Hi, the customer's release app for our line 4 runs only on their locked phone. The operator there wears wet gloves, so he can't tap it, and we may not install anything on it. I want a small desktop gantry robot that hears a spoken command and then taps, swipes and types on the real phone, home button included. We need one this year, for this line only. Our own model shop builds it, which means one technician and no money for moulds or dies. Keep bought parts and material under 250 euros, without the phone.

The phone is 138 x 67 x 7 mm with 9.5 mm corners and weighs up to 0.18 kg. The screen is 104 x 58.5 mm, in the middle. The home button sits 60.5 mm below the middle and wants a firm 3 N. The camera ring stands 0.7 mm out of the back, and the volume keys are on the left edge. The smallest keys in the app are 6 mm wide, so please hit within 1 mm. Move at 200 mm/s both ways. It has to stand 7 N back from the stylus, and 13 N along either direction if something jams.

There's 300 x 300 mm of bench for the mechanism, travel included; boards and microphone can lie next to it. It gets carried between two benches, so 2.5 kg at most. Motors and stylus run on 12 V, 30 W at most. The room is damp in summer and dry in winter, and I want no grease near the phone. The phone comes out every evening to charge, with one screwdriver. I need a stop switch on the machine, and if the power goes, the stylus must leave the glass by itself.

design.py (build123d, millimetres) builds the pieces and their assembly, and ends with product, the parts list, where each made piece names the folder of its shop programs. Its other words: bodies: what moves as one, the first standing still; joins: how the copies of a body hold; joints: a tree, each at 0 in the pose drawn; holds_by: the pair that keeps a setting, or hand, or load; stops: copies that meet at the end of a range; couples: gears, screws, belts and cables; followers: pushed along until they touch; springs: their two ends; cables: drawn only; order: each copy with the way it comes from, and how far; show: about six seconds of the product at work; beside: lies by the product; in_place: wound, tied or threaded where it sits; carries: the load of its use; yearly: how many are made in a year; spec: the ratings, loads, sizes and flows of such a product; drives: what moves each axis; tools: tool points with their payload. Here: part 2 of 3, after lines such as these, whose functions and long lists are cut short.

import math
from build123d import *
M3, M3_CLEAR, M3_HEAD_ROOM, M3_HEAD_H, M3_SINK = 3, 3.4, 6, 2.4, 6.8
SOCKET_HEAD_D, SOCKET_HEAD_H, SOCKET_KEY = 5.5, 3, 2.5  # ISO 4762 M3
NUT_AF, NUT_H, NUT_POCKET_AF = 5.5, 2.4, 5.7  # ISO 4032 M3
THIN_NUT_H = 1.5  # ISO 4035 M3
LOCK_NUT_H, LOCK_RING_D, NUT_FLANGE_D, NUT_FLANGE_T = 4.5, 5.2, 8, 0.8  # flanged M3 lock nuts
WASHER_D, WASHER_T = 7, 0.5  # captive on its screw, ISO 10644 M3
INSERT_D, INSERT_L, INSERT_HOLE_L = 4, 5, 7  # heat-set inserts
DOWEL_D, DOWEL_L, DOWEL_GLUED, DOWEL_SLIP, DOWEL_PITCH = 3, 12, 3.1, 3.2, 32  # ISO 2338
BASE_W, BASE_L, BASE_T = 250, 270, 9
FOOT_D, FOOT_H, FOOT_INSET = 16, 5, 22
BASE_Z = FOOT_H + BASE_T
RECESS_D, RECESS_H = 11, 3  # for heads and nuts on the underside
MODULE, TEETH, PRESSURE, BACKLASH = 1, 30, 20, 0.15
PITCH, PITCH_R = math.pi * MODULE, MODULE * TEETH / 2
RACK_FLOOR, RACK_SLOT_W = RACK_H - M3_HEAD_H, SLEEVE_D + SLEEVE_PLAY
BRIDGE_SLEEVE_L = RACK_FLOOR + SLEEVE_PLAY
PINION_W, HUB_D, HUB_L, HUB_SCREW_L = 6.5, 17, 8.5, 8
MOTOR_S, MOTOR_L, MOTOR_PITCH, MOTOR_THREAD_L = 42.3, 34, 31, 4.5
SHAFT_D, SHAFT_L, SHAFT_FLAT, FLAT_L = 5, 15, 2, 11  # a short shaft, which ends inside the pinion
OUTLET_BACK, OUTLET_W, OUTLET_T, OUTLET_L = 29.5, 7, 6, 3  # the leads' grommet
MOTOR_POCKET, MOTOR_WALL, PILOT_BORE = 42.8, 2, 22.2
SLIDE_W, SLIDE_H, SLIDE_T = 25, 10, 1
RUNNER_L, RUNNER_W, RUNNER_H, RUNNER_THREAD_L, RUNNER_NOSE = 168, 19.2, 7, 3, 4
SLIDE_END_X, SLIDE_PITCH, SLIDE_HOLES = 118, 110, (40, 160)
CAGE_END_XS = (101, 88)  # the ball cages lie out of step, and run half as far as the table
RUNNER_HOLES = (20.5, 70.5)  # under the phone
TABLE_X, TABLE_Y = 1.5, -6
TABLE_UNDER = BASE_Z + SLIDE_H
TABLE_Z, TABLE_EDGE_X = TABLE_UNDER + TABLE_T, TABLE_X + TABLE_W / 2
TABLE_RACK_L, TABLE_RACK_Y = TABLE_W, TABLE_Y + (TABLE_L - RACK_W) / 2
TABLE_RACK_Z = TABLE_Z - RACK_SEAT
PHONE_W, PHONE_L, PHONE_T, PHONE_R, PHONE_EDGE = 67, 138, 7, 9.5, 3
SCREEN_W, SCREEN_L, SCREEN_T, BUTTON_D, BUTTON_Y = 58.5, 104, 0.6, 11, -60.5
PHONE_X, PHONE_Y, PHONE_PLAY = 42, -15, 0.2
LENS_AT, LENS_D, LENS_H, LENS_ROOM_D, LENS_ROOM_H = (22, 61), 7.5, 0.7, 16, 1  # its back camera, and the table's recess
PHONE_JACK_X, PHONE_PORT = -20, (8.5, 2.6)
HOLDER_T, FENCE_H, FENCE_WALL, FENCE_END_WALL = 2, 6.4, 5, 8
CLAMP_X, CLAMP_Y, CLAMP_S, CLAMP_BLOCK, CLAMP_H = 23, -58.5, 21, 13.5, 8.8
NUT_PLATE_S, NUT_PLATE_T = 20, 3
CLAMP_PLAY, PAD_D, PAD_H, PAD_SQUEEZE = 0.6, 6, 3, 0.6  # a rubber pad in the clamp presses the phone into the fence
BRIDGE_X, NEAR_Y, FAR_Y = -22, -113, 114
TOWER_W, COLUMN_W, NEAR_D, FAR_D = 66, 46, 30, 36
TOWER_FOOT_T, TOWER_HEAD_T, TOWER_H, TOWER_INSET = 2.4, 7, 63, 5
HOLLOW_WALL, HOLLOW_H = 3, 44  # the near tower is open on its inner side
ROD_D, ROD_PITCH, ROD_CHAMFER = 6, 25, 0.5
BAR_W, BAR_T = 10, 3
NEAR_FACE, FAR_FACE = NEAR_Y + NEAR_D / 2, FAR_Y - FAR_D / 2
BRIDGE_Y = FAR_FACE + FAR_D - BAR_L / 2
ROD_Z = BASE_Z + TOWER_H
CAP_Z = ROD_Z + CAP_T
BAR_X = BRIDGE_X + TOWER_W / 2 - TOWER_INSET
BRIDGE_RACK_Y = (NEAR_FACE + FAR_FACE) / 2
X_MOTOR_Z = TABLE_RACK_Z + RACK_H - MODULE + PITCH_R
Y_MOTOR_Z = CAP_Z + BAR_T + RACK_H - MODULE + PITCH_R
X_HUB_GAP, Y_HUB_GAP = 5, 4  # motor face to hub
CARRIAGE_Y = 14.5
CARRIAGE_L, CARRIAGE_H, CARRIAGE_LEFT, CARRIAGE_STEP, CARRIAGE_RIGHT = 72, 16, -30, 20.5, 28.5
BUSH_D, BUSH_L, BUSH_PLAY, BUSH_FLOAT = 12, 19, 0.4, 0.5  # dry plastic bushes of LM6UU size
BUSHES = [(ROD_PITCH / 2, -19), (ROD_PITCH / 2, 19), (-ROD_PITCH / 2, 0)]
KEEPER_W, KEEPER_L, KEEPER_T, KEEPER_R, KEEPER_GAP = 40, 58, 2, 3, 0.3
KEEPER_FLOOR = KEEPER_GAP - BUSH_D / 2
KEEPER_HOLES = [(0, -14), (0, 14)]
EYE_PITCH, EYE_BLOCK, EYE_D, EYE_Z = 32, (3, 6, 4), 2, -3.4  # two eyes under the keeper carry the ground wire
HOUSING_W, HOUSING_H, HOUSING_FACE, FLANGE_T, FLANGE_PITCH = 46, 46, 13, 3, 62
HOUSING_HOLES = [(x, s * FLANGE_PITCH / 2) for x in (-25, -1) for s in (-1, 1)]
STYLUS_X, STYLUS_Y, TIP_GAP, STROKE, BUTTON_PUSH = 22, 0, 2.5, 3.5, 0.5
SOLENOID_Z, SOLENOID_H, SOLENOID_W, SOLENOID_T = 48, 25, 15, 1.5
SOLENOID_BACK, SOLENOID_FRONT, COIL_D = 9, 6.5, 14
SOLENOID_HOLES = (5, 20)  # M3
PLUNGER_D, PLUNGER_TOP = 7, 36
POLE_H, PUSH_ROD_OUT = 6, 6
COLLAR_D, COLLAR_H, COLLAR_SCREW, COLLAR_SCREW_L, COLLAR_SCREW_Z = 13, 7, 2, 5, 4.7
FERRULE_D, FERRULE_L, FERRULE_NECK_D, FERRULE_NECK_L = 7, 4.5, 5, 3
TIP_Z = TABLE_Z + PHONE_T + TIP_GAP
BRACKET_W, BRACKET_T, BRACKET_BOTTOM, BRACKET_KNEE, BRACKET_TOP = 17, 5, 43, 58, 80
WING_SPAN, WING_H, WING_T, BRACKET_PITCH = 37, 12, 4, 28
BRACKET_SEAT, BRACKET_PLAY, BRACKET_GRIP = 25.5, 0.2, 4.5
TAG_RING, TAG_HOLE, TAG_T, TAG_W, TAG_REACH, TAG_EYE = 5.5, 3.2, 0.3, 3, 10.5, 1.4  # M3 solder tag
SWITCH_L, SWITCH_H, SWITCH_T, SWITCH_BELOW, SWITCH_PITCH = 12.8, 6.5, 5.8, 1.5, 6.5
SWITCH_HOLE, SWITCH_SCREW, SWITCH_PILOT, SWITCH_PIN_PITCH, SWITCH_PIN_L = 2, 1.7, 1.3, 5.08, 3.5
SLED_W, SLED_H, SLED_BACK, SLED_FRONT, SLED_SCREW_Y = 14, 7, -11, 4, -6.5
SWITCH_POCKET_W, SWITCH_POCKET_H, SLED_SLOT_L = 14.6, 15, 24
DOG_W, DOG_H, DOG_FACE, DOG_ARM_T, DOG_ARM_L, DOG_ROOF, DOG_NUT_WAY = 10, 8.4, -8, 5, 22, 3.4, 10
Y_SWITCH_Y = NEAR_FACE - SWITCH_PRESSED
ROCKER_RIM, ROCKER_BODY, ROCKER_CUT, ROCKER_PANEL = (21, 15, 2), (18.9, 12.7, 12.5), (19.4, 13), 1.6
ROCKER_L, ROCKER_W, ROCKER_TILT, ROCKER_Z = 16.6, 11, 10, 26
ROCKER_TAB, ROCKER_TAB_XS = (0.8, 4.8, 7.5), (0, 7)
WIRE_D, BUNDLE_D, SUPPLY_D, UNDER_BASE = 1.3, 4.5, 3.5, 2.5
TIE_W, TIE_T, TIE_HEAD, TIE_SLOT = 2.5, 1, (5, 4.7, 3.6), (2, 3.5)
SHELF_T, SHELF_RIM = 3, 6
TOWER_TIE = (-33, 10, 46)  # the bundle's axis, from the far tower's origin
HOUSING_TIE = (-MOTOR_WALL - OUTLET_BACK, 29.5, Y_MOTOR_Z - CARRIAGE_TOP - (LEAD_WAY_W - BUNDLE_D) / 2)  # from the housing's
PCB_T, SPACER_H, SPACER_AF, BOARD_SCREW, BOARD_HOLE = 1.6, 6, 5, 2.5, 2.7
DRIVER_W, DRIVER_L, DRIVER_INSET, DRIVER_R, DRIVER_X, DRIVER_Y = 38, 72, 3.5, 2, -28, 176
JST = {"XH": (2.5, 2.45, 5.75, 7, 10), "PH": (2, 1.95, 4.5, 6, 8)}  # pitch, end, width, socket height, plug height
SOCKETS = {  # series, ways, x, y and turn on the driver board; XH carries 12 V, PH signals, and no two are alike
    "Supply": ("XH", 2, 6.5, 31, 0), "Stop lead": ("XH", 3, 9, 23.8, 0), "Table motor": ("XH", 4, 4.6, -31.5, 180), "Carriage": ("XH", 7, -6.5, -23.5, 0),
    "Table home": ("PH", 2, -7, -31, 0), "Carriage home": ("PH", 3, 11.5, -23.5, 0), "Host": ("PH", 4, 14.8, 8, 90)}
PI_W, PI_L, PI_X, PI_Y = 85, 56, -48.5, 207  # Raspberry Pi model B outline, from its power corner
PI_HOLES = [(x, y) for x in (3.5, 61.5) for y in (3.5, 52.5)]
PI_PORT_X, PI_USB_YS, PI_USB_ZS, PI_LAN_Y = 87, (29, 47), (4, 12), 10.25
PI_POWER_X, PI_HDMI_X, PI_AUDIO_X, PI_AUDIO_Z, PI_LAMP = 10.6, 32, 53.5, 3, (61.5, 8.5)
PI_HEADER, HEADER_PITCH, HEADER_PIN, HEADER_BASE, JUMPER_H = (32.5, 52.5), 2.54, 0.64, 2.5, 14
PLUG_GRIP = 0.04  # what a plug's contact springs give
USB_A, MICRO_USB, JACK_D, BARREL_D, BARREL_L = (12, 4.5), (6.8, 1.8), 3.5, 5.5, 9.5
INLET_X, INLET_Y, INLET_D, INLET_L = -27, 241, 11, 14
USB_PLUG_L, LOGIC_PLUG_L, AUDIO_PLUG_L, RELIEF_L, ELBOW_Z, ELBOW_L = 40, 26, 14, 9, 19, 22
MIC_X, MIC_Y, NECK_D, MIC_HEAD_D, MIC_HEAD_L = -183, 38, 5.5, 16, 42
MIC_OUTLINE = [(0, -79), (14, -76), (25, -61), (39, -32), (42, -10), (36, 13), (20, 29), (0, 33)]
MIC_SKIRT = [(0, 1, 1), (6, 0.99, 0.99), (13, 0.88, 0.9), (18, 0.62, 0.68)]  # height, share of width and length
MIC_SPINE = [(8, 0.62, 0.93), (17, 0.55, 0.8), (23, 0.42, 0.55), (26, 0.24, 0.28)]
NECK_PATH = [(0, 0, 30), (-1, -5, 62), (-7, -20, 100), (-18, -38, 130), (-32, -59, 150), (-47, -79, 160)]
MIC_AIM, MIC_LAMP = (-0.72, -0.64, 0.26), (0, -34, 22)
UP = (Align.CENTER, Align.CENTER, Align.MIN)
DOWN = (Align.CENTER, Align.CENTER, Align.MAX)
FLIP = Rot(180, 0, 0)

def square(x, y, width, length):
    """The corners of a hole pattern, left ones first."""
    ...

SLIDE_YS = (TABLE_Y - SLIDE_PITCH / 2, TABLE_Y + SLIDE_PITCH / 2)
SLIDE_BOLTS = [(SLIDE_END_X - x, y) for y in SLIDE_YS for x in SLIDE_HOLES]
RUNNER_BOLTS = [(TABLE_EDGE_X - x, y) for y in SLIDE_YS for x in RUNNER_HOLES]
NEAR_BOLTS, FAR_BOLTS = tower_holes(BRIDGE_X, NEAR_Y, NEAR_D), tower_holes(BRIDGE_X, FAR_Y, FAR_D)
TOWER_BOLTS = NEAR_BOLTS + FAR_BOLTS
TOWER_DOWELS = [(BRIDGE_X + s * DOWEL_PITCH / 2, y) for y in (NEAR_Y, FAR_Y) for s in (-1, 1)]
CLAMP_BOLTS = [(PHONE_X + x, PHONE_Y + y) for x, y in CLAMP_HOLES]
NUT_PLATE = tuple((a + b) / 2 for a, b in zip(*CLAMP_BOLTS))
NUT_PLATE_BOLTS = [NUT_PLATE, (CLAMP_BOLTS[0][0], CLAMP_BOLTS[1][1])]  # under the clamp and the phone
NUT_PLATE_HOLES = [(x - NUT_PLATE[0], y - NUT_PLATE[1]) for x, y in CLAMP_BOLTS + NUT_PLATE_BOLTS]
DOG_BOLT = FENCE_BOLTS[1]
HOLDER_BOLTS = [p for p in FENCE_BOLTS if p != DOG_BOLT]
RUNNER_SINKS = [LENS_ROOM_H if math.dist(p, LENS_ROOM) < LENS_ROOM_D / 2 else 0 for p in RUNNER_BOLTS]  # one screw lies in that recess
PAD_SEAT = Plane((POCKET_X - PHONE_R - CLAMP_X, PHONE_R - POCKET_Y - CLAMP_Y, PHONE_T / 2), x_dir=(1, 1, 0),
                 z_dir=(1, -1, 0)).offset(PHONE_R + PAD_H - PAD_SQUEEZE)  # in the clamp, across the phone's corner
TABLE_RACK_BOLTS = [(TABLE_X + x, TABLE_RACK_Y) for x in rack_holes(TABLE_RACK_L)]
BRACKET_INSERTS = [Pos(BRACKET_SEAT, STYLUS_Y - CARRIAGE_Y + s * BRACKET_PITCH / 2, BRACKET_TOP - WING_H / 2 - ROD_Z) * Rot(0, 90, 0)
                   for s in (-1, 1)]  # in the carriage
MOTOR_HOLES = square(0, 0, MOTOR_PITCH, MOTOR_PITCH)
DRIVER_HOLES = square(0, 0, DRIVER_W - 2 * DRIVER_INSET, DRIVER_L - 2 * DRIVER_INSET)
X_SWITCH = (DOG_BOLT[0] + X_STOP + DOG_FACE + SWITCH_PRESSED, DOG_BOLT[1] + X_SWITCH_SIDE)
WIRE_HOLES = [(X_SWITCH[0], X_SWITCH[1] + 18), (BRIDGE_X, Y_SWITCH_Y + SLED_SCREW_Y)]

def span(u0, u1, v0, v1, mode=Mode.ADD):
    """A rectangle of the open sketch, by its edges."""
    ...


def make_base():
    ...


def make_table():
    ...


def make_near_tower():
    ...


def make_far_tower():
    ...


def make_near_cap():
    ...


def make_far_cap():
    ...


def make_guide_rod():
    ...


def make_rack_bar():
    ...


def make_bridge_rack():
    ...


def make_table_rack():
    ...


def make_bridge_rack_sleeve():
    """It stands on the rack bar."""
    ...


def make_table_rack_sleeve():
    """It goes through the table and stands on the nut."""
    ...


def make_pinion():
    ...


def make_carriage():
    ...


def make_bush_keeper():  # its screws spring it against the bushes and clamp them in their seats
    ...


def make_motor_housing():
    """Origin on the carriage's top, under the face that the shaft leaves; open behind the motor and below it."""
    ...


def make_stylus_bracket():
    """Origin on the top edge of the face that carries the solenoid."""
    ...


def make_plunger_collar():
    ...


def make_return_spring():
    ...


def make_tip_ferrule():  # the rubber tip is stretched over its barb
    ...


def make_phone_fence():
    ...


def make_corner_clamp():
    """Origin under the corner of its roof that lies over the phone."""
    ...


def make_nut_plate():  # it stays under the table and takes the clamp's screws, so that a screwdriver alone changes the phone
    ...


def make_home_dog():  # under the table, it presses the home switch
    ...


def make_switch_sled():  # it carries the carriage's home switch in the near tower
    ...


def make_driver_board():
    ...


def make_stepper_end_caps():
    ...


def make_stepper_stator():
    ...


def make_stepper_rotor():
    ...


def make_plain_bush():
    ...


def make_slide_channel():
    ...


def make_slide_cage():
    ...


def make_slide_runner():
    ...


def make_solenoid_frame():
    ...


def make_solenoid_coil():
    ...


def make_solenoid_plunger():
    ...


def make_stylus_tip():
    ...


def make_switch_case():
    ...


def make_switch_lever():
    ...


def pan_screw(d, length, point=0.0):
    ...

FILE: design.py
def socket_screw(length):
    with BuildPart() as screw:
        Cylinder(SOCKET_HEAD_D / 2, SOCKET_HEAD_H, align=UP)
        chamfer(screw.edges().group_by(Axis.Z)[-1], 0.3)
        Cylinder(M3 / 2, length, align=DOWN)
        with BuildSketch(Plane.XY.offset(SOCKET_HEAD_H)):
            RegularPolygon(SOCKET_KEY / 2, 6, major_radius=False)
        extrude(amount=-1.6, mode=Mode.SUBTRACT)
    return screw.part


def with_washer(screw):
    with BuildPart() as pair:
        add(screw)
        Cylinder(WASHER_D / 2, WASHER_T, align=DOWN)
    return pair.part


def make_table_screw():
    with BuildPart() as screw:
        Cone(M3 / 2, 3.36, 1.86, align=DOWN)
        Cylinder(M3 / 2, 10, align=DOWN)
        with BuildSketch():
            RegularPolygon(1, 6, major_radius=False)
        extrude(amount=-1.3, mode=Mode.SUBTRACT)
    return screw.part


def make_collar_screw():
    with BuildPart() as screw:
        Cylinder(COLLAR_SCREW / 2, COLLAR_SCREW_L, align=DOWN)
        chamfer(screw.edges().group_by(Axis.Z)[0], 0.24)
        with BuildSketch():
            RegularPolygon(0.45, 6, major_radius=False)
        extrude(amount=-1.9, mode=Mode.SUBTRACT)
    return screw.part


def hexagon_sleeve(across, height, bore):
    with BuildPart() as sleeve:
        with BuildSketch():
            RegularPolygon(across / 2, 6, major_radius=False)
            Circle(bore / 2, mode=Mode.SUBTRACT)
        extrude(amount=height)
    return sleeve.part


def make_lock_nut():
    with BuildPart() as nut:
        add(hexagon_sleeve(NUT_AF, NUT_FLANGE_T + NUT_H, M3))
        Cylinder(NUT_FLANGE_D / 2, NUT_FLANGE_T, align=UP)
        Cylinder(LOCK_RING_D / 2, LOCK_NUT_H, align=UP)
        Hole(M3 / 2)
    return nut.part


def make_cable_tie():
    """Drawn shut round the bundle, which runs along y, and the shelf under it."""
    r = BUNDLE_D / 2
    with BuildPart() as tie:
        with BuildSketch(Plane.XZ):
            for grow, mode in ((TIE_T, Mode.ADD), (0, Mode.SUBTRACT)):
                Circle(r + grow, mode=mode)
                span(-r - grow, r + grow, -r - SHELF_T - grow, 0, mode)
        extrude(amount=TIE_W / 2, both=True)
        with Locations((r + TIE_T / 2, 0, -r - SHELF_T)):
            Box(*TIE_HEAD, align=DOWN)
    return tie.part


def make_dowel():
    with BuildPart() as dowel:
        Cylinder(DOWEL_D / 2, DOWEL_L, align=UP)
        chamfer(dowel.edges().filter_by(GeomType.CIRCLE), 0.3)
    return dowel.part


def make_solder_tag():
    with BuildPart() as tag:
        with BuildSketch():
            Circle(TAG_RING / 2)
            SlotCenterPoint((0, TAG_REACH / 2), (0, TAG_REACH), TAG_W)
            Circle(TAG_HOLE / 2, mode=Mode.SUBTRACT)
            with Locations((0, TAG_REACH)):
                Circle(TAG_EYE / 2, mode=Mode.SUBTRACT)
        extrude(amount=-TAG_T)
    return tag.part


def make_insert():
    with BuildPart() as insert:
        Cylinder(INSERT_D / 2, INSERT_L, align=DOWN)
        Hole(M3 / 2)
    return insert.part


def bumper(d, height):
    with BuildPart() as rubber:
        Cylinder(d / 2, height, align=DOWN)
        fillet(rubber.edges().group_by(Axis.Z)[0], d / 12)
    return rubber.part


# ---------------------------------------------------------------- bought: computer and plugs
def jst_socket(name):
    series, ways = SOCKETS[name][:2]
    pitch, end, width, height, _ = JST[series]
    with BuildPart() as socket:
        Box((ways - 1) * pitch + 2 * end, width, height, align=UP)
        add(jst_plug(name), mode=Mode.SUBTRACT)
    return socket.part


def jst_plug(name):
    series, ways = SOCKETS[name][:2]
    pitch, end, width, _, height = JST[series]
    with BuildPart() as plug:
        with BuildSketch(Plane.XY.offset(height)):
            Rectangle((ways - 1) * pitch + 2 * end - 1.6, width - 1.6)
            span(-1, 1, 0, width / 2)  # key
        extrude(amount=2 - height)
    return plug.part


def make_stop_switch():
    end, depth, rim = ROCKER_BODY[0] / 2, ROCKER_BODY[2], ROCKER_RIM[2]
    with BuildPart() as case:
        Box(*ROCKER_RIM, align=UP)
        fillet(case.edges().filter_by(Axis.Z), 1)
        chamfer(case.edges().group_by(Axis.Z)[-1], 0.5)
        Box(*ROCKER_BODY, align=DOWN)
        with BuildSketch(Plane.XZ):  # snap wedges
            Polygon((end, -8), (end + 0.7, -2.9), (end, -0.9), align=None)
            mirror(about=Plane.YZ)
        extrude(amount=2.9, both=True)
        with Locations((0, 0, rim)):
            Box(ROCKER_L + 0.3, ROCKER_W + 0.3, 6.6, align=DOWN, mode=Mode.SUBTRACT)
        with Locations((0, 0, rim / 2)):
            Cylinder(0.65, ROCKER_W + 1.2, rotation=(90, 0, 0), mode=Mode.SUBTRACT)
        with Locations(*[(x, 0, -depth) for x in ROCKER_TAB_XS]):
            Box(*ROCKER_TAB, align=DOWN)
    return case.part


def make_stop_switch_rocker():
    r, dip = ROCKER_L / 2, ROCKER_RIM[2] / 2 + 0.3
    crest = dip + r * math.tan(math.radians(ROCKER_TILT))
    with BuildPart() as rocker:
        with BuildSketch(Plane.XZ):
            Circle(r)
            Polygon((0, dip), (-r, crest), (-r, -2), (r, -2), (r, crest), align=None, mode=Mode.INTERSECT)
        extrude(amount=ROCKER_W / 2, both=True)
        Cylinder(0.6, ROCKER_W + 1.1, rotation=(90, 0, 0))
    return rocker.part


def make_computer_board():
    with BuildPart() as board:
        with BuildSketch():
            RectangleRounded(PI_W, PI_L, 3, align=Align.MIN)
        extrude(amount=-PCB_T)
        with Locations(*PI_HOLES):
            Hole(BOARD_HOLE / 2)
    return board.part


def make_computer_ports():
    mouth, edge = (Align.MAX, Align.CENTER, Align.MIN), (Align.CENTER, Align.MIN, Align.MIN)
    with BuildPart() as ports:
        with Locations(*[(PI_PORT_X, y) for y in PI_USB_YS]):
            Box(17.3, 14, 16, align=mouth)
        with Locations((PI_PORT_X, PI_LAN_Y)):
            Box(21.3, 16, 13.5, align=mouth)
        with Locations((PI_HDMI_X, -1)):
            Box(15, 11.5, 6, align=edge)
        with Locations((PI_POWER_X, -1)):
            Box(7.6, 6, 2.8, align=edge)
        with BuildSketch(Plane.YZ.offset(PI_PORT_X)):
            with Locations(*[(y, z) for y in PI_USB_YS for z in PI_USB_ZS]):
                Rectangle(*USB_A)
            with Locations((PI_LAN_Y, 7)):
                Rectangle(12, 8.5)
        extrude(amount=-10, mode=Mode.SUBTRACT)
        with BuildSketch(Plane.XZ.offset(1)):
            with Locations((PI_HDMI_X, 3)):
                Rectangle(14, 4.5)
            with Locations((PI_POWER_X, 1.4)):
                Rectangle(*MICRO_USB)
        extrude(amount=-5, mode=Mode.SUBTRACT)
    return ports.part


def make_computer_chips():
    with BuildPart() as chips:
        for x, y, size in ((32, 31, (14, 14, 1.2)), (58, 34, (9, 9, 1)), (4, 28, (4, 22, 5.5)), (45, 11.5, (4, 22, 5.5)),
                           (13, 13, (5, 5, 2)), (PI_AUDIO_X, 5.5, (7, 15, 6))):
            with Locations((x, y)):
                Box(*size, align=UP)
        with Locations(PI_HEADER):
            Box(20 * HEADER_PITCH, 2 * HEADER_PITCH, HEADER_BASE, align=UP)
            with GridLocations(HEADER_PITCH, HEADER_PITCH, 20, 2):
                Box(HEADER_PIN, HEADER_PIN, 8.5, align=UP)
        with Locations(Pos(PI_AUDIO_X, -2, PI_AUDIO_Z) * Plane.ZX.location):
            Cylinder(JACK_D / 2, 14, align=UP, mode=Mode.SUBTRACT)
    return chips.part


def make_computer_light():
    with BuildPart() as light:
        Box(3.2, 1.6, 1.1, align=UP)
    return light.part


def make_header_plug():
    with BuildPart() as plug:
        Box(3 * HEADER_PITCH, HEADER_PITCH, JUMPER_H, align=UP)
        with GridLocations(HEADER_PITCH, 0, 3, 1):
            Box(HEADER_PIN - PLUG_GRIP, HEADER_PIN - PLUG_GRIP, 7, align=UP, mode=Mode.SUBTRACT)
    return plug.part


def flat_plug(tongue, tongue_l, body, body_l):
    """A moulded plug along +z, with its tongue below z = 0 and a tapered strain relief."""
    with BuildPart() as plug:
        with BuildSketch():
            RectangleRounded(*body, 2)
        extrude(amount=body_l - RELIEF_L)
        chamfer(plug.edges().group_by(Axis.Z)[-1], 1)
        with Locations((0, 0, body_l - RELIEF_L)):
            Cone(2.4, 1.8, RELIEF_L, align=UP)
        Box(tongue[0] + PLUG_GRIP, tongue[1] + PLUG_GRIP, tongue_l, align=DOWN)
    return plug.part


def make_audio_plug():
    with BuildPart() as plug:
        Cylinder(5, AUDIO_PLUG_L, align=UP)
        chamfer(plug.edges().group_by(Axis.Z)[-1], 2)
        Cylinder(JACK_D / 2, 14, align=DOWN)
    return plug.part


def make_power_inlet():
    with BuildPart() as inlet:
        Cylinder(INLET_D / 2, INLET_L, align=DOWN)
        chamfer(inlet.edges().group_by(Axis.Z)[0], 2)
        Hole(BARREL_D / 2, BARREL_L)
    return inlet.part


def make_power_plug():
    with BuildPart() as plug:
        Cylinder(INLET_D / 2, ELBOW_Z + 6, align=UP)
        fillet(plug.edges().group_by(Axis.Z)[-1], 1)
        Cylinder(BARREL_D / 2, BARREL_L, align=DOWN)
        with Locations(Pos(0, 0, ELBOW_Z) * Plane.YZ.location):
            Cone(4.8, 2.8, ELBOW_L, align=UP)
    return plug.part


# ---------------------------------------------------------------- bought: microphone and phone
def microphone_shell(levels):
    outline = MIC_OUTLINE + [(-x, y) for x, y in MIC_OUTLINE[-2:0:-1]]
    with BuildPart() as shell:
        for z, wide, long in levels:
            with BuildSketch(Plane.XY.offset(z)):
                with BuildLine():
                    Spline(*[(x * wide, y * long) for x, y in outline], periodic=True)
                make_face()
        loft()
    return shell.part


def make_microphone_stand():
    with BuildPart() as stand:
        add(microphone_shell(MIC_SKIRT))
        add(microphone_shell(MIC_SPINE))
        with Locations(NECK_PATH[0]):
            Cone(9, 4.5, 8, align=DOWN)
        with Locations(MIC_LAMP):
            Cylinder(2, 8, mode=Mode.SUBTRACT)
    return stand.part


def make_microphone_neck():
    with BuildPart() as neck:
        with BuildLine():
            Spline(*NECK_PATH, tangents=((0, 0, 1), MIC_AIM))
        with BuildSketch(Plane(NECK_PATH[0])):
            Circle(NECK_D / 2)
        sweep()
        with Locations(Plane(NECK_PATH[-1], z_dir=MIC_AIM).offset(-1)):
            Cone(NECK_D / 2 + 1.5, MIC_HEAD_D / 2, MIC_HEAD_L, align=UP)
        fillet(neck.edges().filter_by(GeomType.CIRCLE).sort_by(SortBy.RADIUS)[-1], 5)
    return neck.part


def make_microphone_light():
    with BuildPart() as light:
        with Locations((0, 0, -4)):
            Cylinder(2, 7.5, align=UP)
        fillet(light.edges().group_by(Axis.Z)[-1], 1)
    return light.part


def make_phone():
    with BuildPart() as phone:
        with BuildSketch():
            RectangleRounded(PHONE_W, PHONE_L, PHONE_R)
        extrude(amount=PHONE_T)
        fillet(phone.edges().group_by(Axis.Z)[0] + phone.edges().group_by(Axis.Z)[-1], PHONE_EDGE)
        with BuildSketch(Plane.XY.offset(PHONE_T)):
            Rectangle(SCREEN_W, SCREEN_L)
            with Locations((0, BUTTON_Y)):
                Circle(BUTTON_D / 2)
                Circle(BUTTON_D / 2 - 0.7, mode=Mode.SUBTRACT)
            with Locations((0, -BUTTON_Y)):
                SlotOverall(11, 1.4)  # earpiece
            with Locations((-11, -BUTTON_Y)):
                Circle(1.2)  # camera
            with Locations((0, 4 - BUTTON_Y)):
                Circle(0.8)  # light sensor
        extrude(amount=-SCREEN_T, mode=Mode.SUBTRACT)
        with BuildSketch(Plane.XZ.offset(PHONE_L / 2)):
            with Locations((0, PHONE_T / 2)):
                SlotOverall(*PHONE_PORT)
            with Locations((PHONE_JACK_X, PHONE_T / 2)):
                Circle(JACK_D / 2)
        extrude(amount=-6, mode=Mode.SUBTRACT)
        with Locations(LENS_AT):
            Cylinder(LENS_D / 2, LENS_H, align=DOWN)
    return phone.part


def make_phone_screen():
    with BuildPart() as screen:
        Box(SCREEN_W, SCREEN_L, SCREEN_T, align=DOWN)
    return screen.part


# ---------------------------------------------------------------- places
def at(points, z, turn=Rot()):
    return [Pos(x, y, z) * turn for x, y in points]


DEGREES_PER_MM = math.degrees(1 / PITCH_R)
CARRIAGE = Pos(BRIDGE_X, CARRIAGE_Y, ROD_Z)
X_MOTOR = Plane((BRIDGE_X, FAR_FACE + MOTOR_WALL, X_MOTOR_Z), x_dir=(1, 0, 0), z_dir=(0, -1, 0)).location
Y_MOTOR = Plane((BRIDGE_X + HOUSING_FACE - MOTOR_WALL, CARRIAGE_Y, Y_MOTOR_Z), x_dir=(0, 0, 1), z_dir=(1, 0, 0)).location
MOTORS = (X_MOTOR, Y_MOTOR)
# Each rotor has rolled from its rack's middle gap, where a tooth points straight down.
ROTORS = (X_MOTOR * Rot(0, 0, -90 - (BRIDGE_X - TABLE_X) * DEGREES_PER_MM),
          Y_MOTOR * Rot(0, 0, 180 - 6 * 360 / TEETH - (CARRIAGE_Y - BRIDGE_RACK_Y) * DEGREES_PER_MM))
PINIONS = [rotor * Pos(0, 0, gap) for rotor, gap in zip(ROTORS, (X_HUB_GAP, Y_HUB_GAP))]
HUB_SCREWS = (Pos(SHAFT_D / 2 + HUB_SCREW_L, 0, HUB_L / 2) * Rot(0, 90, 0), Pos(0, SHAFT_FLAT + HUB_SCREW_L, HUB_L / 2) * Rot(-90, 0, 0))
SOLENOID = Pos(STYLUS_X, STYLUS_Y, SOLENOID_Z)
COLLAR = SOLENOID * Pos(0, 0, PLUNGER_TOP - COLLAR_H) * Rot(0, 0, 15)
SWITCHES = (Pos(*X_SWITCH, BASE_Z) * Rot(0, 0, 90), Pos(BRIDGE_X, Y_SWITCH_Y, ROD_Z - SWITCH_POCKET_H + SLED_H))
SOLENOID_SCREWS = [SOLENOID * Pos(-SOLENOID_BACK - BRACKET_GRIP, 0, z) * Rot(0, -90, 0) for z in SOLENOID_HOLES]
KEEPER = CARRIAGE * Pos(0, 0, -BUSH_D / 2)
FAR_TOWER, HOUSING = Pos(BRIDGE_X, FAR_Y, BASE_Z), CARRIAGE * Pos(HOUSING_FACE, 0, CARRIAGE_H / 2)
TIES = (FAR_TOWER * Pos(TOWER_TIE), HOUSING * Pos(HOUSING_TIE))
PHONE = Pos(PHONE_X, PHONE_Y, TABLE_Z)
CLAMP = PHONE * Pos(CLAMP_X, CLAMP_Y)
DRIVER = Pos(DRIVER_X, DRIVER_Y, SPACER_H + PCB_T)
SOCKET = {name: DRIVER * Pos(x, y) * Rot(0, 0, turn) for name, (_, _, x, y, turn) in SOCKETS.items()}
STOP_SWITCH = Pos(BRIDGE_X - COLUMN_W / 2, NEAR_Y, BASE_Z + ROCKER_Z) * Rot(0, -90, 0)
ROCKER = STOP_SWITCH * Pos(0, 0, ROCKER_RIM[2] / 2) * Rot(0, ROCKER_TILT, 0)  # switched on
COMPUTER = Pos(PI_X, PI_Y, SPACER_H + PCB_T) * Rot(0, 0, 180)
BOARD_POSTS = [DRIVER * Pos(x, y) for x, y in DRIVER_HOLES] + [COMPUTER * Pos(x, y) for x, y in PI_HOLES]
HEADER_PLUG = COMPUTER * Pos(PI_HEADER[0] + 6.5 * HEADER_PITCH, PI_HEADER[1] + HEADER_PITCH / 2, HEADER_BASE)  # pins 32, 34 and 36
USB_PLUG = COMPUTER * Pos(PI_PORT_X, PI_USB_YS[0], PI_USB_ZS[1]) * Plane.YZ.location
LOGIC_PLUG = COMPUTER * Pos(PI_POWER_X, -1, 1.4) * Plane.XZ.location
AUDIO_PLUG = COMPUTER * Pos(PI_AUDIO_X, -2, PI_AUDIO_Z) * Plane.XZ.location
INLET = Pos(INLET_X, INLET_Y, INLET_D / 2) * Rot(0, 0, 15) * Plane((0, 0, 0), x_dir=(0, -1, 0), z_dir=(1, 0, 0)).location
MICROPHONE = Pos(MIC_X, MIC_Y)
RECESS_Z = FOOT_H + RECESS_H


if __name__ == "__main__":
    m3 = {length: pan_screw(M3, length) for length in (8, 10, 12, 14, 16, 20)}
    m3_socket, lock_nut, tie = {length: socket_screw(length) for length in (6, 10)}, make_lock_nut(), make_cable_tie()
    tower_screw, bracket_screw, motor_screw = with_washer(m3[16]), with_washer(m3[10]), with_washer(m3_socket[6])
    nut, insert, dowel, foot = hexagon_sleeve(NUT_AF, NUT_H, M3), make_insert(), make_dowel(), bumper(FOOT_D, FOOT_H)
    channel, cage, runner, table_screw = make_slide_channel(), make_slide_cage(), make_slide_runner(), make_table_screw()
    end_caps, stator, rotor, pinion = make_stepper_end_caps(), make_stepper_stator(), make_stepper_rotor(), make_pinion()
    rod, bush, switch_case, switch_lever = make_guide_rod(), make_plain_bush(), make_switch_case(), make_switch_lever()
    spacer, board_screw, switch_screw = hexagon_sleeve(SPACER_AF, SPACER_H, BOARD_SCREW), pan_screw(BOARD_SCREW, 6), pan_screw(SWITCH_SCREW, 12, 1.4)
    assembly = Compound(children=[
        Pos(0, 0, FOOT_H) * make_base(),  # Base-1
        *[p * foot for p in at(square(0, 0, BASE_W - 2 * FOOT_INSET, BASE_L - 2 * FOOT_INSET), FOOT_H)],  # Foot
        *[Pos(SLIDE_END_X, y, BASE_Z) * channel for y in SLIDE_YS],  # Slide channel
        *[Pos(x, y, BASE_Z) * cage for x, y in zip(CAGE_END_XS, SLIDE_YS)],  # Slide cage
        *[Pos(TABLE_EDGE_X, y, TABLE_UNDER) * runner for y in SLIDE_YS],  # Slide runner
        *[p * m3[12] for p in at(SLIDE_BOLTS, BASE_Z + SLIDE_T)],  # Slide screw
        *[p * lock_nut for p in at(SLIDE_BOLTS, RECESS_Z, FLIP)],  # Slide nut
        Pos(TABLE_X, TABLE_Y, TABLE_Z) * make_table(),  # Table-1
        *[Pos(*p, TABLE_Z - sink) * table_screw for p, sink in zip(RUNNER_BOLTS, RUNNER_SINKS)],  # Table screw
        Pos(TABLE_X, TABLE_RACK_Y, TABLE_RACK_Z) * make_table_rack(),  # Table rack-1
        Pos(*TABLE_RACK_BOLTS[0], TABLE_UNDER) * make_table_rack_sleeve(),  # Table rack sleeve-1
        *[Pos(*p, TABLE_RACK_Z + z) * m3[16] for p, z in zip(TABLE_RACK_BOLTS, (BRIDGE_SLEEVE_L, RACK_FLOOR))],  # Table rack screw
        PHONE * make_phone_fence(),  # Phone fence-1
        CLAMP * make_corner_clamp(),  # Corner clamp-1
        CLAMP * PAD_SEAT.location * bumper(PAD_D, PAD_H),  # Clamp pad-1
        *[p * m3[12] for p in at(CLAMP_BOLTS, TABLE_Z + HOLDER_T)],  # Clamp screw
        Pos(*NUT_PLATE, TABLE_UNDER - NUT_PLATE_T) * make_nut_plate(),  # Nut plate-1
        *[p * table_screw for p in at(NUT_PLATE_BOLTS, TABLE_Z)],  # Table screw
        *[p * m3[14] for p in at(HOLDER_BOLTS, TABLE_Z + HOLDER_T)],  # Holder screw
        *[p * lock_nut for p in at(TABLE_RACK_BOLTS + HOLDER_BOLTS, TABLE_UNDER, FLIP)],  # Table nut
        Pos(*DOG_BOLT, TABLE_UNDER) * make_home_dog(),  # Home dog-1
        Pos(*DOG_BOLT, TABLE_Z + HOLDER_T) * m3[16],  # Dog screw-1
        Pos(*DOG_BOLT, TABLE_UNDER - DOG_ROOF) * FLIP * nut,  # Dog nut-1
        PHONE * make_phone(),  # Phone-1
        PHONE * Pos(0, 0, PHONE_T) * make_phone_screen(),  # Phone screen-1
        Pos(BRIDGE_X, NEAR_Y, BASE_Z) * make_near_tower(),  # Near tower-1
        FAR_TOWER * make_far_tower(),  # Far tower-1
        *[p * dowel for p in at(TOWER_DOWELS, FOOT_H)],  # Dowel
        *[p * tower_screw for p in at(TOWER_BOLTS, RECESS_Z - WASHER_T, FLIP)],  # Tower screw
        *[p * nut for p in at(TOWER_BOLTS, BASE_Z + TOWER_FOOT_T)],  # Tower nut
        *[Pos(BRIDGE_X + s * ROD_PITCH / 2, BRIDGE_RACK_Y, ROD_Z) * Rot(90, 0, 0) * rod for s in (-1, 1)],  # Guide rod
        Pos(BRIDGE_X, NEAR_Y, ROD_Z) * make_near_cap(),  # Near cap-1
        Pos(BRIDGE_X, FAR_Y, ROD_Z) * make_far_cap(),  # Far cap-1
        Pos(BAR_X, BRIDGE_Y, CAP_Z) * Rot(0, 0, 90) * make_rack_bar(),  # Rack bar-1
        Pos(BAR_X, BRIDGE_RACK_Y, CAP_Z + BAR_T) * Rot(0, 0, -90) * make_bridge_rack(),  # Bridge rack-1
        *[p * m3[12] for p in at(NEAR_BOLTS[:2] + FAR_BOLTS[:2], CAP_Z)],  # Cap screw
        *[p * m3[16] for p in at([NEAR_BOLTS[2], FAR_BOLTS[3]], CAP_Z + BAR_T)],  # Bar screw
        Pos(*FAR_BOLTS[2], CAP_Z + BAR_T) * make_bridge_rack_sleeve(),  # Bridge rack sleeve-1
        *[Pos(*p, CAP_Z + BAR_T + z) * m3[20] for p, z in ((NEAR_BOLTS[3], RACK_FLOOR), (FAR_BOLTS[2], BRIDGE_SLEEVE_L))],  # Bridge rack screw
        *[p * insert for p in at(TOWER_BOLTS, ROD_Z)],  # Tower insert
        *[p * end_caps for p in MOTORS],  # Stepper end caps
        *[p * stator for p in MOTORS],  # Stepper stator
        *[p * rotor for p in ROTORS],  # Stepper rotor
        *[m * p * motor_screw for m in MOTORS for p in at(MOTOR_HOLES, MOTOR_WALL + WASHER_T)],  # Motor screw
        *[p * pinion for p in PINIONS],  # Pinion
        *[p * s * m3[HUB_SCREW_L] for p in PINIONS for s in HUB_SCREWS],  # Hub screw
        CARRIAGE * make_carriage(),  # Carriage-1
        *[CARRIAGE * p * bush for p in at(BUSHES, 0, Rot(90, 0, 0))],  # Plain bush
        KEEPER * make_bush_keeper(),  # Bush keeper-1
        *[CARRIAGE * p * insert for p in at(HOUSING_HOLES, CARRIAGE_H / 2)],  # Insert
        *[CARRIAGE * p * insert for p in BRACKET_INSERTS],  # Insert
        *[CARRIAGE * p * insert for p in at(KEEPER_HOLES, KEEPER_FLOOR, FLIP)],  # Insert
        *[CARRIAGE * p * m3[8] for p in at(KEEPER_HOLES, -BUSH_D / 2 - KEEPER_T, FLIP)],  # Keeper screw
        HOUSING * make_motor_housing(),  # Motor housing-1
        *[CARRIAGE * p * m3[8] for p in at(HOUSING_HOLES, CARRIAGE_H / 2 + FLANGE_T)],  # Housing screw
        Pos(STYLUS_X - SOLENOID_BACK, STYLUS_Y, BRACKET_TOP) * make_stylus_bracket(),  # Stylus bracket-1
        *[CARRIAGE * p * Pos(0, 0, WING_T + WASHER_T) * bracket_screw for p in BRACKET_INSERTS],  # Bracket screw
        SOLENOID * make_solenoid_frame(),  # Solenoid frame-1
        SOLENOID * make_solenoid_coil(),  # Solenoid coil-1
        SOLENOID * make_solenoid_plunger(),  # Solenoid plunger-1
        *[p * m3_socket[6] for p in SOLENOID_SCREWS],  # Solenoid screw
        SOLENOID_SCREWS[0] * make_solder_tag(),  # Solder tag-1

        SOLENOID * Pos(0, 0, SOLENOID_H) * make_return_spring(),  # Return spring-1
        COLLAR * make_plunger_collar(),  # Plunger collar-1
        COLLAR * Pos(PLUNGER_D / 2 + COLLAR_SCREW_L, 0, COLLAR_SCREW_Z) * Rot(0, 90, 0) * make_collar_screw(),  # Collar screw-1
        SOLENOID * Pos(0, 0, -THIN_NUT_H) * hexagon_sleeve(NUT_AF, THIN_NUT_H, M3),  # Ferrule nut-1
        SOLENOID * Pos(0, 0, -THIN_NUT_H) * make_tip_ferrule(),  # Tip ferrule-1
        Pos(STYLUS_X, STYLUS_Y, TIP_Z) * make_stylus_tip(),  # Stylus tip-1
        *[p * switch_case for p in SWITCHES],  # Home switch
        *[p * switch_lever for p in SWITCHES],  # Home switch lever
        *[p * Pos(s * SWITCH_PITCH / 2, 0, SWITCH_T) * switch_screw for p in SWITCHES for s in (-1, 1)],  # Switch screw
        SWITCHES[1] * make_switch_sled(),  # Switch sled-1
        SWITCHES[1] * Pos(0, SLED_SCREW_Y, -SLED_H) * FLIP * insert,  # Sled insert-1
        Pos(*WIRE_HOLES[1], BASE_Z + HOLLOW_H - WASHER_T) * FLIP * with_washer(m3_socket[10]),  # Sled screw-1
        *[p * tie for p in TIES],  # Cable tie
        DRIVER * Pos(0, 0, -PCB_T) * make_driver_board(),  # Driver board-1
        SOCKET["Supply"] * jst_socket("Supply"),  # Supply socket-1
        SOCKET["Supply"] * jst_plug("Supply"),  # Supply plug-1
        SOCKET["Stop lead"] * jst_socket("Stop lead"),  # Stop lead socket-1
        SOCKET["Stop lead"] * jst_plug("Stop lead"),  # Stop lead plug-1
        SOCKET["Table motor"] * jst_socket("Table motor"),  # Table motor socket-1
        SOCKET["Table motor"] * jst_plug("Table motor"),  # Table motor plug-1
        SOCKET["Carriage"] * jst_socket("Carriage"),  # Carriage socket-1
        SOCKET["Carriage"] * jst_plug("Carriage"),  # Carriage plug-1
        SOCKET["Table home"] * jst_socket("Table home"),  # Table home socket-1
        SOCKET["Table home"] * jst_plug("Table home"),  # Table home plug-1
        SOCKET["Carriage home"] * jst_socket("Carriage home"),  # Carriage home socket-1
        SOCKET["Carriage home"] * jst_plug("Carriage home"),  # Carriage home plug-1
        SOCKET["Host"] * jst_socket("Host"),  # Host socket-1
        SOCKET["Host"] * jst_plug("Host"),  # Host plug-1
        STOP_SWITCH * make_stop_switch(),  # Stop switch-1
        ROCKER * make_stop_switch_rocker(),  # Stop switch rocker-1
        COMPUTER * make_computer_board(),  # Computer-1
        COMPUTER * make_computer_ports(),  # Computer ports-1
        COMPUTER * make_computer_chips(),  # Computer chips-1
        COMPUTER * Pos(*PI_LAMP) * make_computer_light(),  # Computer light-1
        *[p * Pos(0, 0, -PCB_T - SPACER_H) * spacer for p in BOARD_POSTS],  # Board spacer
        *[p * board_screw for p in BOARD_POSTS],  # Board screw
        HEADER_PLUG * make_header_plug(),  # Header plug-1
        USB_PLUG * flat_plug(USB_A, 10, (16, 8), USB_PLUG_L),  # Microphone plug-1
        LOGIC_PLUG * flat_plug(MICRO_USB, 5, (11, 7), LOGIC_PLUG_L),  # Logic supply plug-1
        AUDIO_PLUG * make_audio_plug(),  # Audio plug-1
        INLET * make_power_inlet(),  # Power inlet-1
        INLET * make_power_plug(),  # Power plug-1
        MICROPHONE * make_microphone_stand(),  # Microphone stand-1
        MICROPHONE * make_microphone_neck(),  # Microphone neck-1
        MICROPHONE * Pos(MIC_LAMP) * make_microphone_light(),  # Microphone light-1
    ])


# ---------------------------------------------------------------- wiring
def spot(place, x=0.0, y=0.0, z=0.0):
    return [round(v, 2) for v in (place * Pos(x, y, z)).position]


def pin(name, number):
    """Where a wire enters its plug on the driver board."""
    series, ways = SOCKETS[name][:2]
    return spot(SOCKET[name], (number - (ways + 1) / 2) * JST[series][0], 0, JST[series][-1])


def on(body, *points, shift=(0, 0, 0)):
    return [[body, [a + b for a, b in zip(point, shift)]] for point in points]


def into(name, number):
    return [["frame", pin(name, number), [0, 0, -1]]]


def cable(d, colour, *runs):
    return {"d": d, "finish": f"{colour} plastic", "through": [point for run in runs for point in run]}


def switch_pin(place, side):
    return spot(place, side * SWITCH_PIN_PITCH, -SWITCH_BELOW - SWITCH_PIN_L, SWITCH_T / 2)


OUTLET_END = -MOTOR_S / 2 - OUTLET_L
BUNDLE_START = spot(HOUSING, HOUSING_TIE[0], -OUTLET_END, HOUSING_TIE[2])
BUNDLE_FORK, BUNDLE_END = spot(TIES[0], y=5), (-37, 152, 31)
BUNDLE_CURL = [(-48, 61, 107), (-58, 66, 121), (-69, 56, 131), (-77, 44, 125), (-79, 41, 112), (-74, 64, 90)]
cables = [
    # Carriage bundle: four motor wires, two coil wires and the tip's ground, tied to housing and far tower.
    cable(BUNDLE_D, "black", on("carriage", BUNDLE_START), [["carriage", spot(TIES[1]), [0, 1, 0]]], on("carriage", *BUNDLE_CURL),
          on("frame", (-57, 110, 63)), [["frame", spot(TIES[0]), [0, 1, 0]]], on("frame", BUNDLE_FORK, (-51, 142, 55), (-42, 150, 43), BUNDLE_END)),
    # Its motor wires and the ground fan out to their plug
    *[cable(WIRE_D, colour, on("frame", BUNDLE_END), into("Carriage", number))
      for number, colour in ((1, "blue"), (2, "red"), (3, "green"), (4, "black"), (7, "black"))],
    # Coil leads, over the rack and round the housing into the bundle.
    *[cable(WIRE_D, "white", [["carriage", spot(SOLENOID, COIL_D / 2, -1.5 * k, SOLENOID_H - 5), [1, 0, 0.6]]],
            on("carriage", (32.5, -4, 78), (27, -9, 90), (12, -12.5, 96), (-8, -12.5, 95.5), (-29, -11.5, 94.5), (-44.5, -10.3, 98),
               shift=(0, -1.7 * k, 0)),
            on("carriage", (-49.5, 0, 100), (-48, 25, 103), (-48, 39, 106), shift=(0, 0, -1.5 * k)), on("carriage", BUNDLE_START, shift=(-2, 1, 1.5 - 1.5 * k)))
      for k in (0, 1)],
    # Tip ground, through the keeper's eyes to a tag on the solenoid's frame; spring, collar, plunger and ferrule carry it on
    cable(0.8, "black", on("carriage", spot(SOLENOID_SCREWS[0], y=TAG_REACH), (6, 13, 59), (1, CARRIAGE_Y, 66)),
          [["carriage", spot(KEEPER, s * EYE_PITCH / 2, 0, EYE_Z), [-1, 0, 0]] for s in (1, -1)],
          on("carriage", (-50, 16, 67), (-55, 21, 72), (-55, 30, 89), (-48, 39.5, 102)),
          on("carriage", BUNDLE_START, shift=(-2, 1, -1))),
    # The coil leads leave the bundle again beside the far tower.
    *[cable(WIRE_D, "white", on("frame", BUNDLE_FORK), on("frame", (-64, 137, 66), (-54, 146, 68), (-41, 148, 71), (-26, 150, 81), (-12, 152, 75),
                                                         (-13, 153, 54), (-26, 152, 34), shift=(0.6 * k, 1.4 * k, 0)), into("Carriage", 5 + k))
      for k in (0, 1)],
    # Table motor leads
    *[cable(WIRE_D, colour, [["frame", spot(X_MOTOR, 1.5 * k - 2.25, OUTLET_END, -OUTLET_BACK), [0, 0, -1]]],
            on("frame", (-24.5, 132.5, 20.5), (-26, 140, 25), shift=(1.8 * k, 0, 0)), into("Table motor", k + 1))
      for k, colour in enumerate(("blue", "red", "green", "black"))],
    # Home switch wires, from the common and the break contact, taped under the base; the tape is left out
    *[cable(1, "grey", [["frame", switch_pin(SWITCHES[0], s), [1, 0, 0]]],
            on("frame", (36 - s, 11, 19)),
            on("frame", (*WIRE_HOLES[0], BASE_Z + 1), (*WIRE_HOLES[0], FOOT_H + 1), (25, 24, UNDER_BASE), (20, 33, UNDER_BASE),
               (-5, 76, UNDER_BASE), (-32, 125, UNDER_BASE), (-34, 133, UNDER_BASE), (-35, 137.5, 8),
               (-35, 139, 21), shift=(0.7 * s, 0, 0)), into("Table home", 1.5 + s / 2))
      for s in (-1, 1)],
    *[cable(1, "grey", on("frame", switch_pin(SWITCHES[1], s)),
            on("frame", (BRIDGE_X, -116, 72), (BRIDGE_X, -119, 66), (BRIDGE_X, -119, 55), (BRIDGE_X, -114, 20), (BRIDGE_X, -113, 7), (-21, -106, UNDER_BASE),
               *[(x, y, UNDER_BASE) for x, y in ((-20, -97), (-19, -70), (-14, 10), (-10, 97), (-8, 124), (-8, 133))],
               (-8, 137.5, 8), (-11, 142, 24), shift=(0.7 * s, 0, 0)),
            into("Carriage home", 2 + s))
      for s in (-1, 1)],
    # Stop lead, soldered to the rocker's tabs, down the near tower and under the base likewise
    *[cable(1.6, "red", [["frame", spot(STOP_SWITCH, x, 0, -ROCKER_BODY[2] - ROCKER_TAB[2]), [1, 0, 0]]],
            on("frame", (BRIDGE_X + 3 + x / 3, -111, 34 + x), (BRIDGE_X - 1, -109, 20), (BRIDGE_X - 1, -109, 8), (-26, -103, UNDER_BASE),
               *[(u, v, UNDER_BASE) for u, v in ((-27, -94), (-27, -70), (-23, 10), (-18, 97), (-16, 124), (-16, 133))],
               (-16, 137.5, 8), (-16, 140, 26), (-20, 156, 33), (-22, 178, 32), (-21, 194, 27), shift=(2 * k, 0, 0)), into("Stop lead", 1 + 2 * k))
      for k, x in enumerate(ROCKER_TAB_XS)],
    # Transmit, ground and receive wires from the computer's header; ground is the middle one, so that a turned plug does no harm.
    *[cable(WIRE_D, colour, [["frame", spot(HEADER_PLUG, -k * HEADER_PITCH, 0, JUMPER_H), [0, 0, 1]]],
            on("frame", (-106, 153, 52), (-103, 153, 80), (-91, 155, 92), (-56, 158, 103), (-34, 162, 98), (-22, 167, 78), (-15, 177, 46),
               shift=(0.5 * k, 1.3 * k, 0)), into("Host", k + 2))
      for k, colour in ((-1, "red"), (0, "white"), (1, "grey"))],
    cable(3, "dark grey", [["frame", spot(AUDIO_PLUG, z=AUDIO_PLUG_L), [0, 1, 0]]],
          on("frame", (-91, 233, 14), (-75, 229, 18), (-55, 225, 19), (-36, 222, 9), (-18, 218, 1.5), (4, 206, 1.5), (24, 195.5, 1.5), (64, 197.5, 1.5),
             (95, 218, 1.5), (96.5, 254, 1.5), (64, 297, 1.5))),
    # 12 V from the inlet to the driver board.
    *[cable(1.6, colour, [["frame", spot(INLET, 1.5 * s, 0, -INLET_L), [-1, -0.27, 0.5]]],
            on("frame", (-44, 233, 17), (-30, 222, 28), (-22, 212, 30), shift=(-s, -s, 0)), into("Supply", 1.5 - s / 2))
      for s, colour in ((1, "red"), (-1, "black"))],
    cable(SUPPLY_D, "black", on("frame", spot(INLET, ELBOW_L, 0, ELBOW_Z), (6, 209, 3), (25, 199, 2), (63, 201, 2), (92, 220, 2), (93, 253, 2), (61, 295, 2))),
    cable(SUPPLY_D, "black", [["frame", spot(LOGIC_PLUG, z=LOGIC_PLUG_L), [0, 1, 0]]], on("frame", (-51, 249, 4), (-37, 260, 2), (-38, 283, 2), (-46, 298, 2))),
    # Microphone lead, with its spare length in a hank.
    cable(2, "black", [["frame", spot(USB_PLUG, z=USB_PLUG_L), [-1, 0, 0]]],
          on("frame", (-187, 177, 20), (-209, 167, 18), (-224, 147, 12), (-230, 120, 9), (-222, 85, 8), (-229, 70, 7), (-237, 82, 5), (-234, 110, 5),
             (-238, 136, 6), (-247, 143, 10), (-247, 131, 15), (-232, 103, 12), (-224, 76, 13), (-229, 57, 8), (-239, 70, 2), (-238, 105, 1.5),
             (-246, 130, 1.5), (-238, 138, 1.5), (-229, 112, 1.5), (-211, 82, 1.5), (-180, 78, 1.5), (-157, 94, 1.5), (-144, 93, 1.5),
             (-152, 80, 1.5), (-172, 78, 4), (MIC_X, MIC_Y + MIC_OUTLINE[-1][1], 4))),
]


# ---------------------------------------------------------------- product
def copies(name, first, last=None):
    """copies("Nut", 4) names the first four, copies("Nut", 5, 8) the next four."""
    return [f"{name}-{k}" for k in (range(first, last + 1) if last else range(1, first + 1))]


def made(name, material, finish, **more):
    return {name: {"folder": name.lower().replace(" ", "_"), "material": material, "finish": finish, **more}}


def unit(bought, material, finish, grams, **more):
    return {"bought": bought, "material": material, "finish": finish, "grams": grams, **more}


def black(bought):
    return {"bought": bought, "finish": "blackened steel"}


def thread(d, start, end, male=False):
    return {"male": male, "d": d, "pitch": {2: 0.4, 2.5: 0.45, 3: 0.5}[d], "from": list(start), "to": list(end)}


def washer_screw(head, length, finish, grams):
    return unit(f"{head} screw M3 x {length} with captive washer", "steel", finish, grams,
                threads=[thread(M3, (0, 0, -WASHER_T), (0, 0, -length), male=True)])


def put(names, way=None, travel=40):
    step = {"put": [names] if isinstance(names, str) else names}
    return {**step, "from": [round(v, 4) for v in way], "travel": travel} if way else step


def outward(place):
    return tuple(place.z_axis.direction)


def motor_steps(n):
    """A motor goes into its pocket from behind; screws and pinion follow from the front."""
    front = outward(MOTORS[n - 1])
    return [put([f"Stepper end caps-{n}", f"Stepper stator-{n}", f"Stepper rotor-{n}"], [-v for v in front], 70),
            put(copies("Motor screw", 4 * n - 3, 4 * n), front), put(f"Pinion-{n}", front),
            *[put(f"Hub screw-{2 * n - 1 + k}", outward(PINIONS[n - 1] * screw)) for k, screw in enumerate(HUB_SCREWS)]]


ABOVE, BELOW, LEFT, RIGHT, FRONT, BEHIND = (0, 0, 1), (0, 0, -1), (-1, 0, 0), (1, 0, 0), (0, -1, 0), (0, 1, 0)
WHITE, BLUE = "white plastic", "#1f2a78 plastic"
STEPPER = "NEMA stepper motor 17, 42 x 34, D shaft 5 x 15, 0.26 N m, 1.3 A"
SLIDE = "two-rail ball drawer slide 25 x 10 x 180, opens 100, 10 kg"
PUSH_SOLENOID = "open-frame push solenoid 12 V, 9 ohm, 16 W at 10% duty, frame 25 x 15, stroke 3.5"
MICROSWITCH = "hinge-lever microswitch 12.8 x 6.5 x 5.8, 3 A"
ROCKER_SWITCH = "snap-in rocker switch 21 x 15, 1-pole, 6 A"
PI = "single-board computer Raspberry Pi 2 model B, 5 V 4 W"
DESK_MIC = "USB gooseneck desk microphone, 5 V"
SMARTPHONE = "smartphone 4.7 inch, 138 x 67 x 7"
MICROPHONE_PARTS = ["Microphone stand-1", "Microphone neck-1", "Microphone light-1"]
COMPUTER_PARTS = ["Computer-1", "Computer ports-1", "Computer chips-1", "Computer light-1"]

product = {
    "name": "Voice-commanded smartphone tapping gantry robot",
    "yearly": 1,
    "pieces": {
        **made("Base", "plywood", "maple"),
        **made("Table", "plywood", "maple"),
        **made("Near tower", "ABS", WHITE),
        **made("Far tower", "ABS", WHITE),
        **made("Near cap", "ABS", WHITE),
        **made("Far cap", "ABS", WHITE),
        **made("Carriage", "ABS", WHITE),
        **made("Bush keeper", "ABS", WHITE),
        **made("Motor housing", "ABS", WHITE),
        **made("Stylus bracket", "ABS", WHITE),
        **made("Phone fence", "ABS", WHITE),
        **made("Corner clamp", "ABS", WHITE),
        **made("Home dog", "ABS", WHITE),
        **made("Switch sled", "ABS", WHITE),
        **made("Guide rod", "stainless steel 304", "ground steel"),
        **made("Rack bar", "aluminium 6061-T6", "aluminium"),
        **made("Nut plate", "stainless steel 304", "stainless steel", threads=[thread(M3, (x, y, NUT_PLATE_T), (x, y, 0)) for x, y in NUT_PLATE_HOLES]),
        **made("Bridge rack", "PA6", BLUE),
        **made("Table rack", "PA6", BLUE),
        **made("Pinion", "acetal (POM)", WHITE, threads=[thread(M3, (HUB_D / 2, 0, HUB_L / 2), (SHAFT_D / 2, 0, HUB_L / 2)),
                                                         thread(M3, (0, HUB_D / 2, HUB_L / 2), (0, SHAFT_D / 2, HUB_L / 2))]),
        **made("Plunger collar", "aluminium 6061-T6", "aluminium",
               threads=[thread(COLLAR_SCREW, (COLLAR_D / 2, 0, COLLAR_SCREW_Z), (PLUNGER_D / 2, 0, COLLAR_SCREW_Z))]),
        **made("Tip ferrule", "brass C360", "brass", threads=[thread(M3, (0, 0, 0), (0, 0, -FERRULE_L))]),
        **made("Bridge rack sleeve", "brass C360", "brass"),
        **made("Table rack sleeve", "brass C360", "brass"),
        **made("Return spring", "spring steel", "steel"),
        **made("Driver board", "FR4", "green plastic"),
        "Stepper end caps": unit(STEPPER, "die-cast aluminium", "dark grey paint", 53,
                                 threads=[thread(M3, (x, y, 0), (x, y, -MOTOR_THREAD_L)) for x, y in MOTOR_HOLES]),
        "Stepper stator": unit(STEPPER, "laminated steel", "black paint", 117),
        "Stepper rotor": unit(STEPPER, "steel", "ground steel", 50),
        "Slide channel": unit(SLIDE, "zinc steel", "zinc steel", 48),
        "Slide cage": unit(SLIDE, "zinc steel", "zinc steel", 14),
        "Slide runner": unit(SLIDE, "zinc steel", "zinc steel", 34, threads=[thread(M3, (-x, 0, 0), (-x, 0, -RUNNER_THREAD_L)) for x in RUNNER_HOLES]),
        "Plain bush": unit("dry-running plastic linear bush 6 x 12 x 19", "acetal (POM)", WHITE, 2.2),
        "Solenoid frame": unit(PUSH_SOLENOID, "zinc steel", "zinc steel", 10,
                               threads=[thread(M3, (-SOLENOID_BACK, 0, z), (SOLENOID_T - SOLENOID_BACK, 0, z)) for z in SOLENOID_HOLES]),
        "Solenoid coil": unit(PUSH_SOLENOID, "copper wire", "black plastic", 13),
        "Solenoid plunger": unit(PUSH_SOLENOID, "steel", "blackened steel", 8, threads=[thread(M3, (0, 0, 0), (0, 0, -PUSH_ROD_OUT), male=True)]),
        "Stylus tip": unit("conductive rubber stylus tip 7 mm", "silicone", "black rubber", 0.2),
        "Home switch": unit(MICROSWITCH, "pbt", "black plastic", 0.5),
        "Home switch lever": unit(MICROSWITCH, "stainless steel 301", "stainless steel", 0.1),
        "Stop switch": unit(ROCKER_SWITCH, "pa66", "black plastic", 2.8),
        "Stop switch rocker": unit(ROCKER_SWITCH, "pa66", "red plastic", 0.9),
        "Computer": unit(PI, "FR4", "#1d5a32 plastic", 18),
        "Computer ports": unit(PI, "steel", "steel", 18),
        "Computer chips": unit(PI, "pbt", "black plastic", 7),
        "Computer light": unit(PI, "PC", "red plastic", 0.01),
        **{f"{name} {half}": unit(f"JST {series} connector {ways}-way, {3 if series == 'XH' else 2} A", "PA6", WHITE, 0.15 * ways)
           for name, (series, ways, *_) in SOCKETS.items() for half in ("socket", "plug")},
        "Solder tag": unit("flat M3 solder tag, 15 long", "brass, tinned", "tinned", 0.1),
        "Header plug": unit("crimp housing 1 x 3, pitch 2.54", "PA6", "black plastic", 0.5),
        "Microphone plug": unit("moulded USB-A plug", "PVC", "black plastic", 6),
        "Logic supply plug": unit("moulded micro-USB plug of a 5 V 2 A adapter", "PVC", "black plastic", 3),
        "Audio plug": unit("moulded jack plug 3.5", "PVC", "black plastic", 3),
        "Power inlet": unit("in-line DC socket 5.5 x 2.1, 12 V 3 A", "PVC", "red plastic", 3),
        "Power plug": unit("angled DC plug 5.5 x 2.1 of a 12 V 3 A adapter", "PVC", "black plastic", 6),
        "Microphone stand": unit(DESK_MIC, "ABS", "black plastic", 100),
        "Microphone neck": unit(DESK_MIC, "steel", "black plastic", 25),
        "Microphone light": unit(DESK_MIC, "PC", "#eef5c0 plastic", 0.1),
        "Phone": unit(SMARTPHONE, "aluminium", WHITE, 120, prop=True),
        "Phone screen": unit(SMARTPHONE, "glass", "#e6ecff plastic", 9, prop=True),
        "Board spacer": unit("hexagon standoff M2.5 x 6, female-female, 5 across flats, brass", "brass", "brass", 0.8,
                             threads=[thread(BOARD_SCREW, (0, 0, SPACER_H), (0, 0, 0))]),
        "Board screw": {"bought": "ISO7045 M2.5x6"},
        "Foot": {"bought": "FOOT 16x5"},
        "Clamp pad": {"bought": "FOOT 6x3"},
        "Dowel": {"bought": "ISO2338 3x12"},
        "Cable tie": unit("cable tie 2.5 x 100, nylon, 80 N", "pa66", "black plastic", 0.3, flexible=True),
        **{name: {"bought": "INSERT M3x5"} for name in ("Insert", "Tower insert", "Sled insert")},
        "Slide screw": {"bought": "ISO7045 M3x12"},
        "Switch screw": {"bought": "TAPPING 1.7x12"},
        # Of the screws below, those without a lock nut are bought with a polyamide locking patch (DIN 267-28)
        "Table screw": {"bought": "ISO10642 M3x10"},
        "Collar screw": black("ISO4026 M2x5"),
        **{f"{name} screw": black(f"ISO7045 M3x{length}") for name, length in {
            "Hub": HUB_SCREW_L, "Keeper": 8, "Housing": 8, "Clamp": 12, "Cap": 12, "Holder": 14, "Dog": 16,
            "Table rack": 16, "Bar": 16, "Bridge rack": 20}.items()},
        "Solenoid screw": black("ISO4762 M3x6"),
        "Tower screw": washer_screw("pan head", 16, "blackened steel", 1.3),
        "Bracket screw": washer_screw("pan head", 10, "zinc steel", 1),
        "Motor screw": washer_screw("socket cap", 6, "blackened steel", 0.9),
        "Sled screw": washer_screw("socket cap", 10, "blackened steel", 1.1),
        **{f"{name} nut": unit("flanged nylon-insert lock nut M3, flange 8", "steel", "blackened steel", 0.7,
                               threads=[thread(M3, (0, 0, 0), (0, 0, LOCK_NUT_H))]) for name in ("Slide", "Table")},
        "Tower nut": black("ISO4032 M3"),
        "Dog nut": black("ISO4032 M3"),
        "Ferrule nut": black("ISO4035 M3"),
    },
    "bodies": {
        "frame": ["Base-1"],
        "table": ["Table-1", "Table rack-1", "Phone fence-1", "Corner clamp-1", "Home dog-1", "Dog screw-1", "Dog nut-1", "Phone-1", "Phone screen-1",
                  *copies("Slide runner", 2), *copies("Table screw", 6), *copies("Table rack screw", 2), *copies("Holder screw", 3),
                  *copies("Table nut", 5), *copies("Clamp screw", 2), "Nut plate-1", "Clamp pad-1", "Table rack sleeve-1"],
        "near cage": ["Slide cage-1"],
        "far cage": ["Slide cage-2"],
        "table pinion": ["Stepper rotor-1", "Pinion-1", *copies("Hub screw", 2)],
        "carriage": ["Carriage-1", "Bush keeper-1", "Motor housing-1", "Stylus bracket-1", "Stepper end caps-2", "Stepper stator-2", "Solenoid frame-1",
                     "Solenoid coil-1", "Return spring-1", "Solder tag-1", "Cable tie-2", *copies("Plain bush", 3), *copies("Insert", 8), *copies("Keeper screw", 2),
                     *copies("Housing screw", 4), *copies("Bracket screw", 2), *copies("Solenoid screw", 2), *copies("Motor screw", 5, 8)],
        "carriage pinion": ["Stepper rotor-2", "Pinion-2", *copies("Hub screw", 3, 4)],
        "stylus": ["Solenoid plunger-1", "Plunger collar-1", "Collar screw-1", "Ferrule nut-1", "Tip ferrule-1", "Stylus tip-1"],
        "table switch lever": ["Home switch lever-1"],
        "carriage switch lever": ["Home switch lever-2"],
        "stop rocker": ["Stop switch rocker-1"],
    },
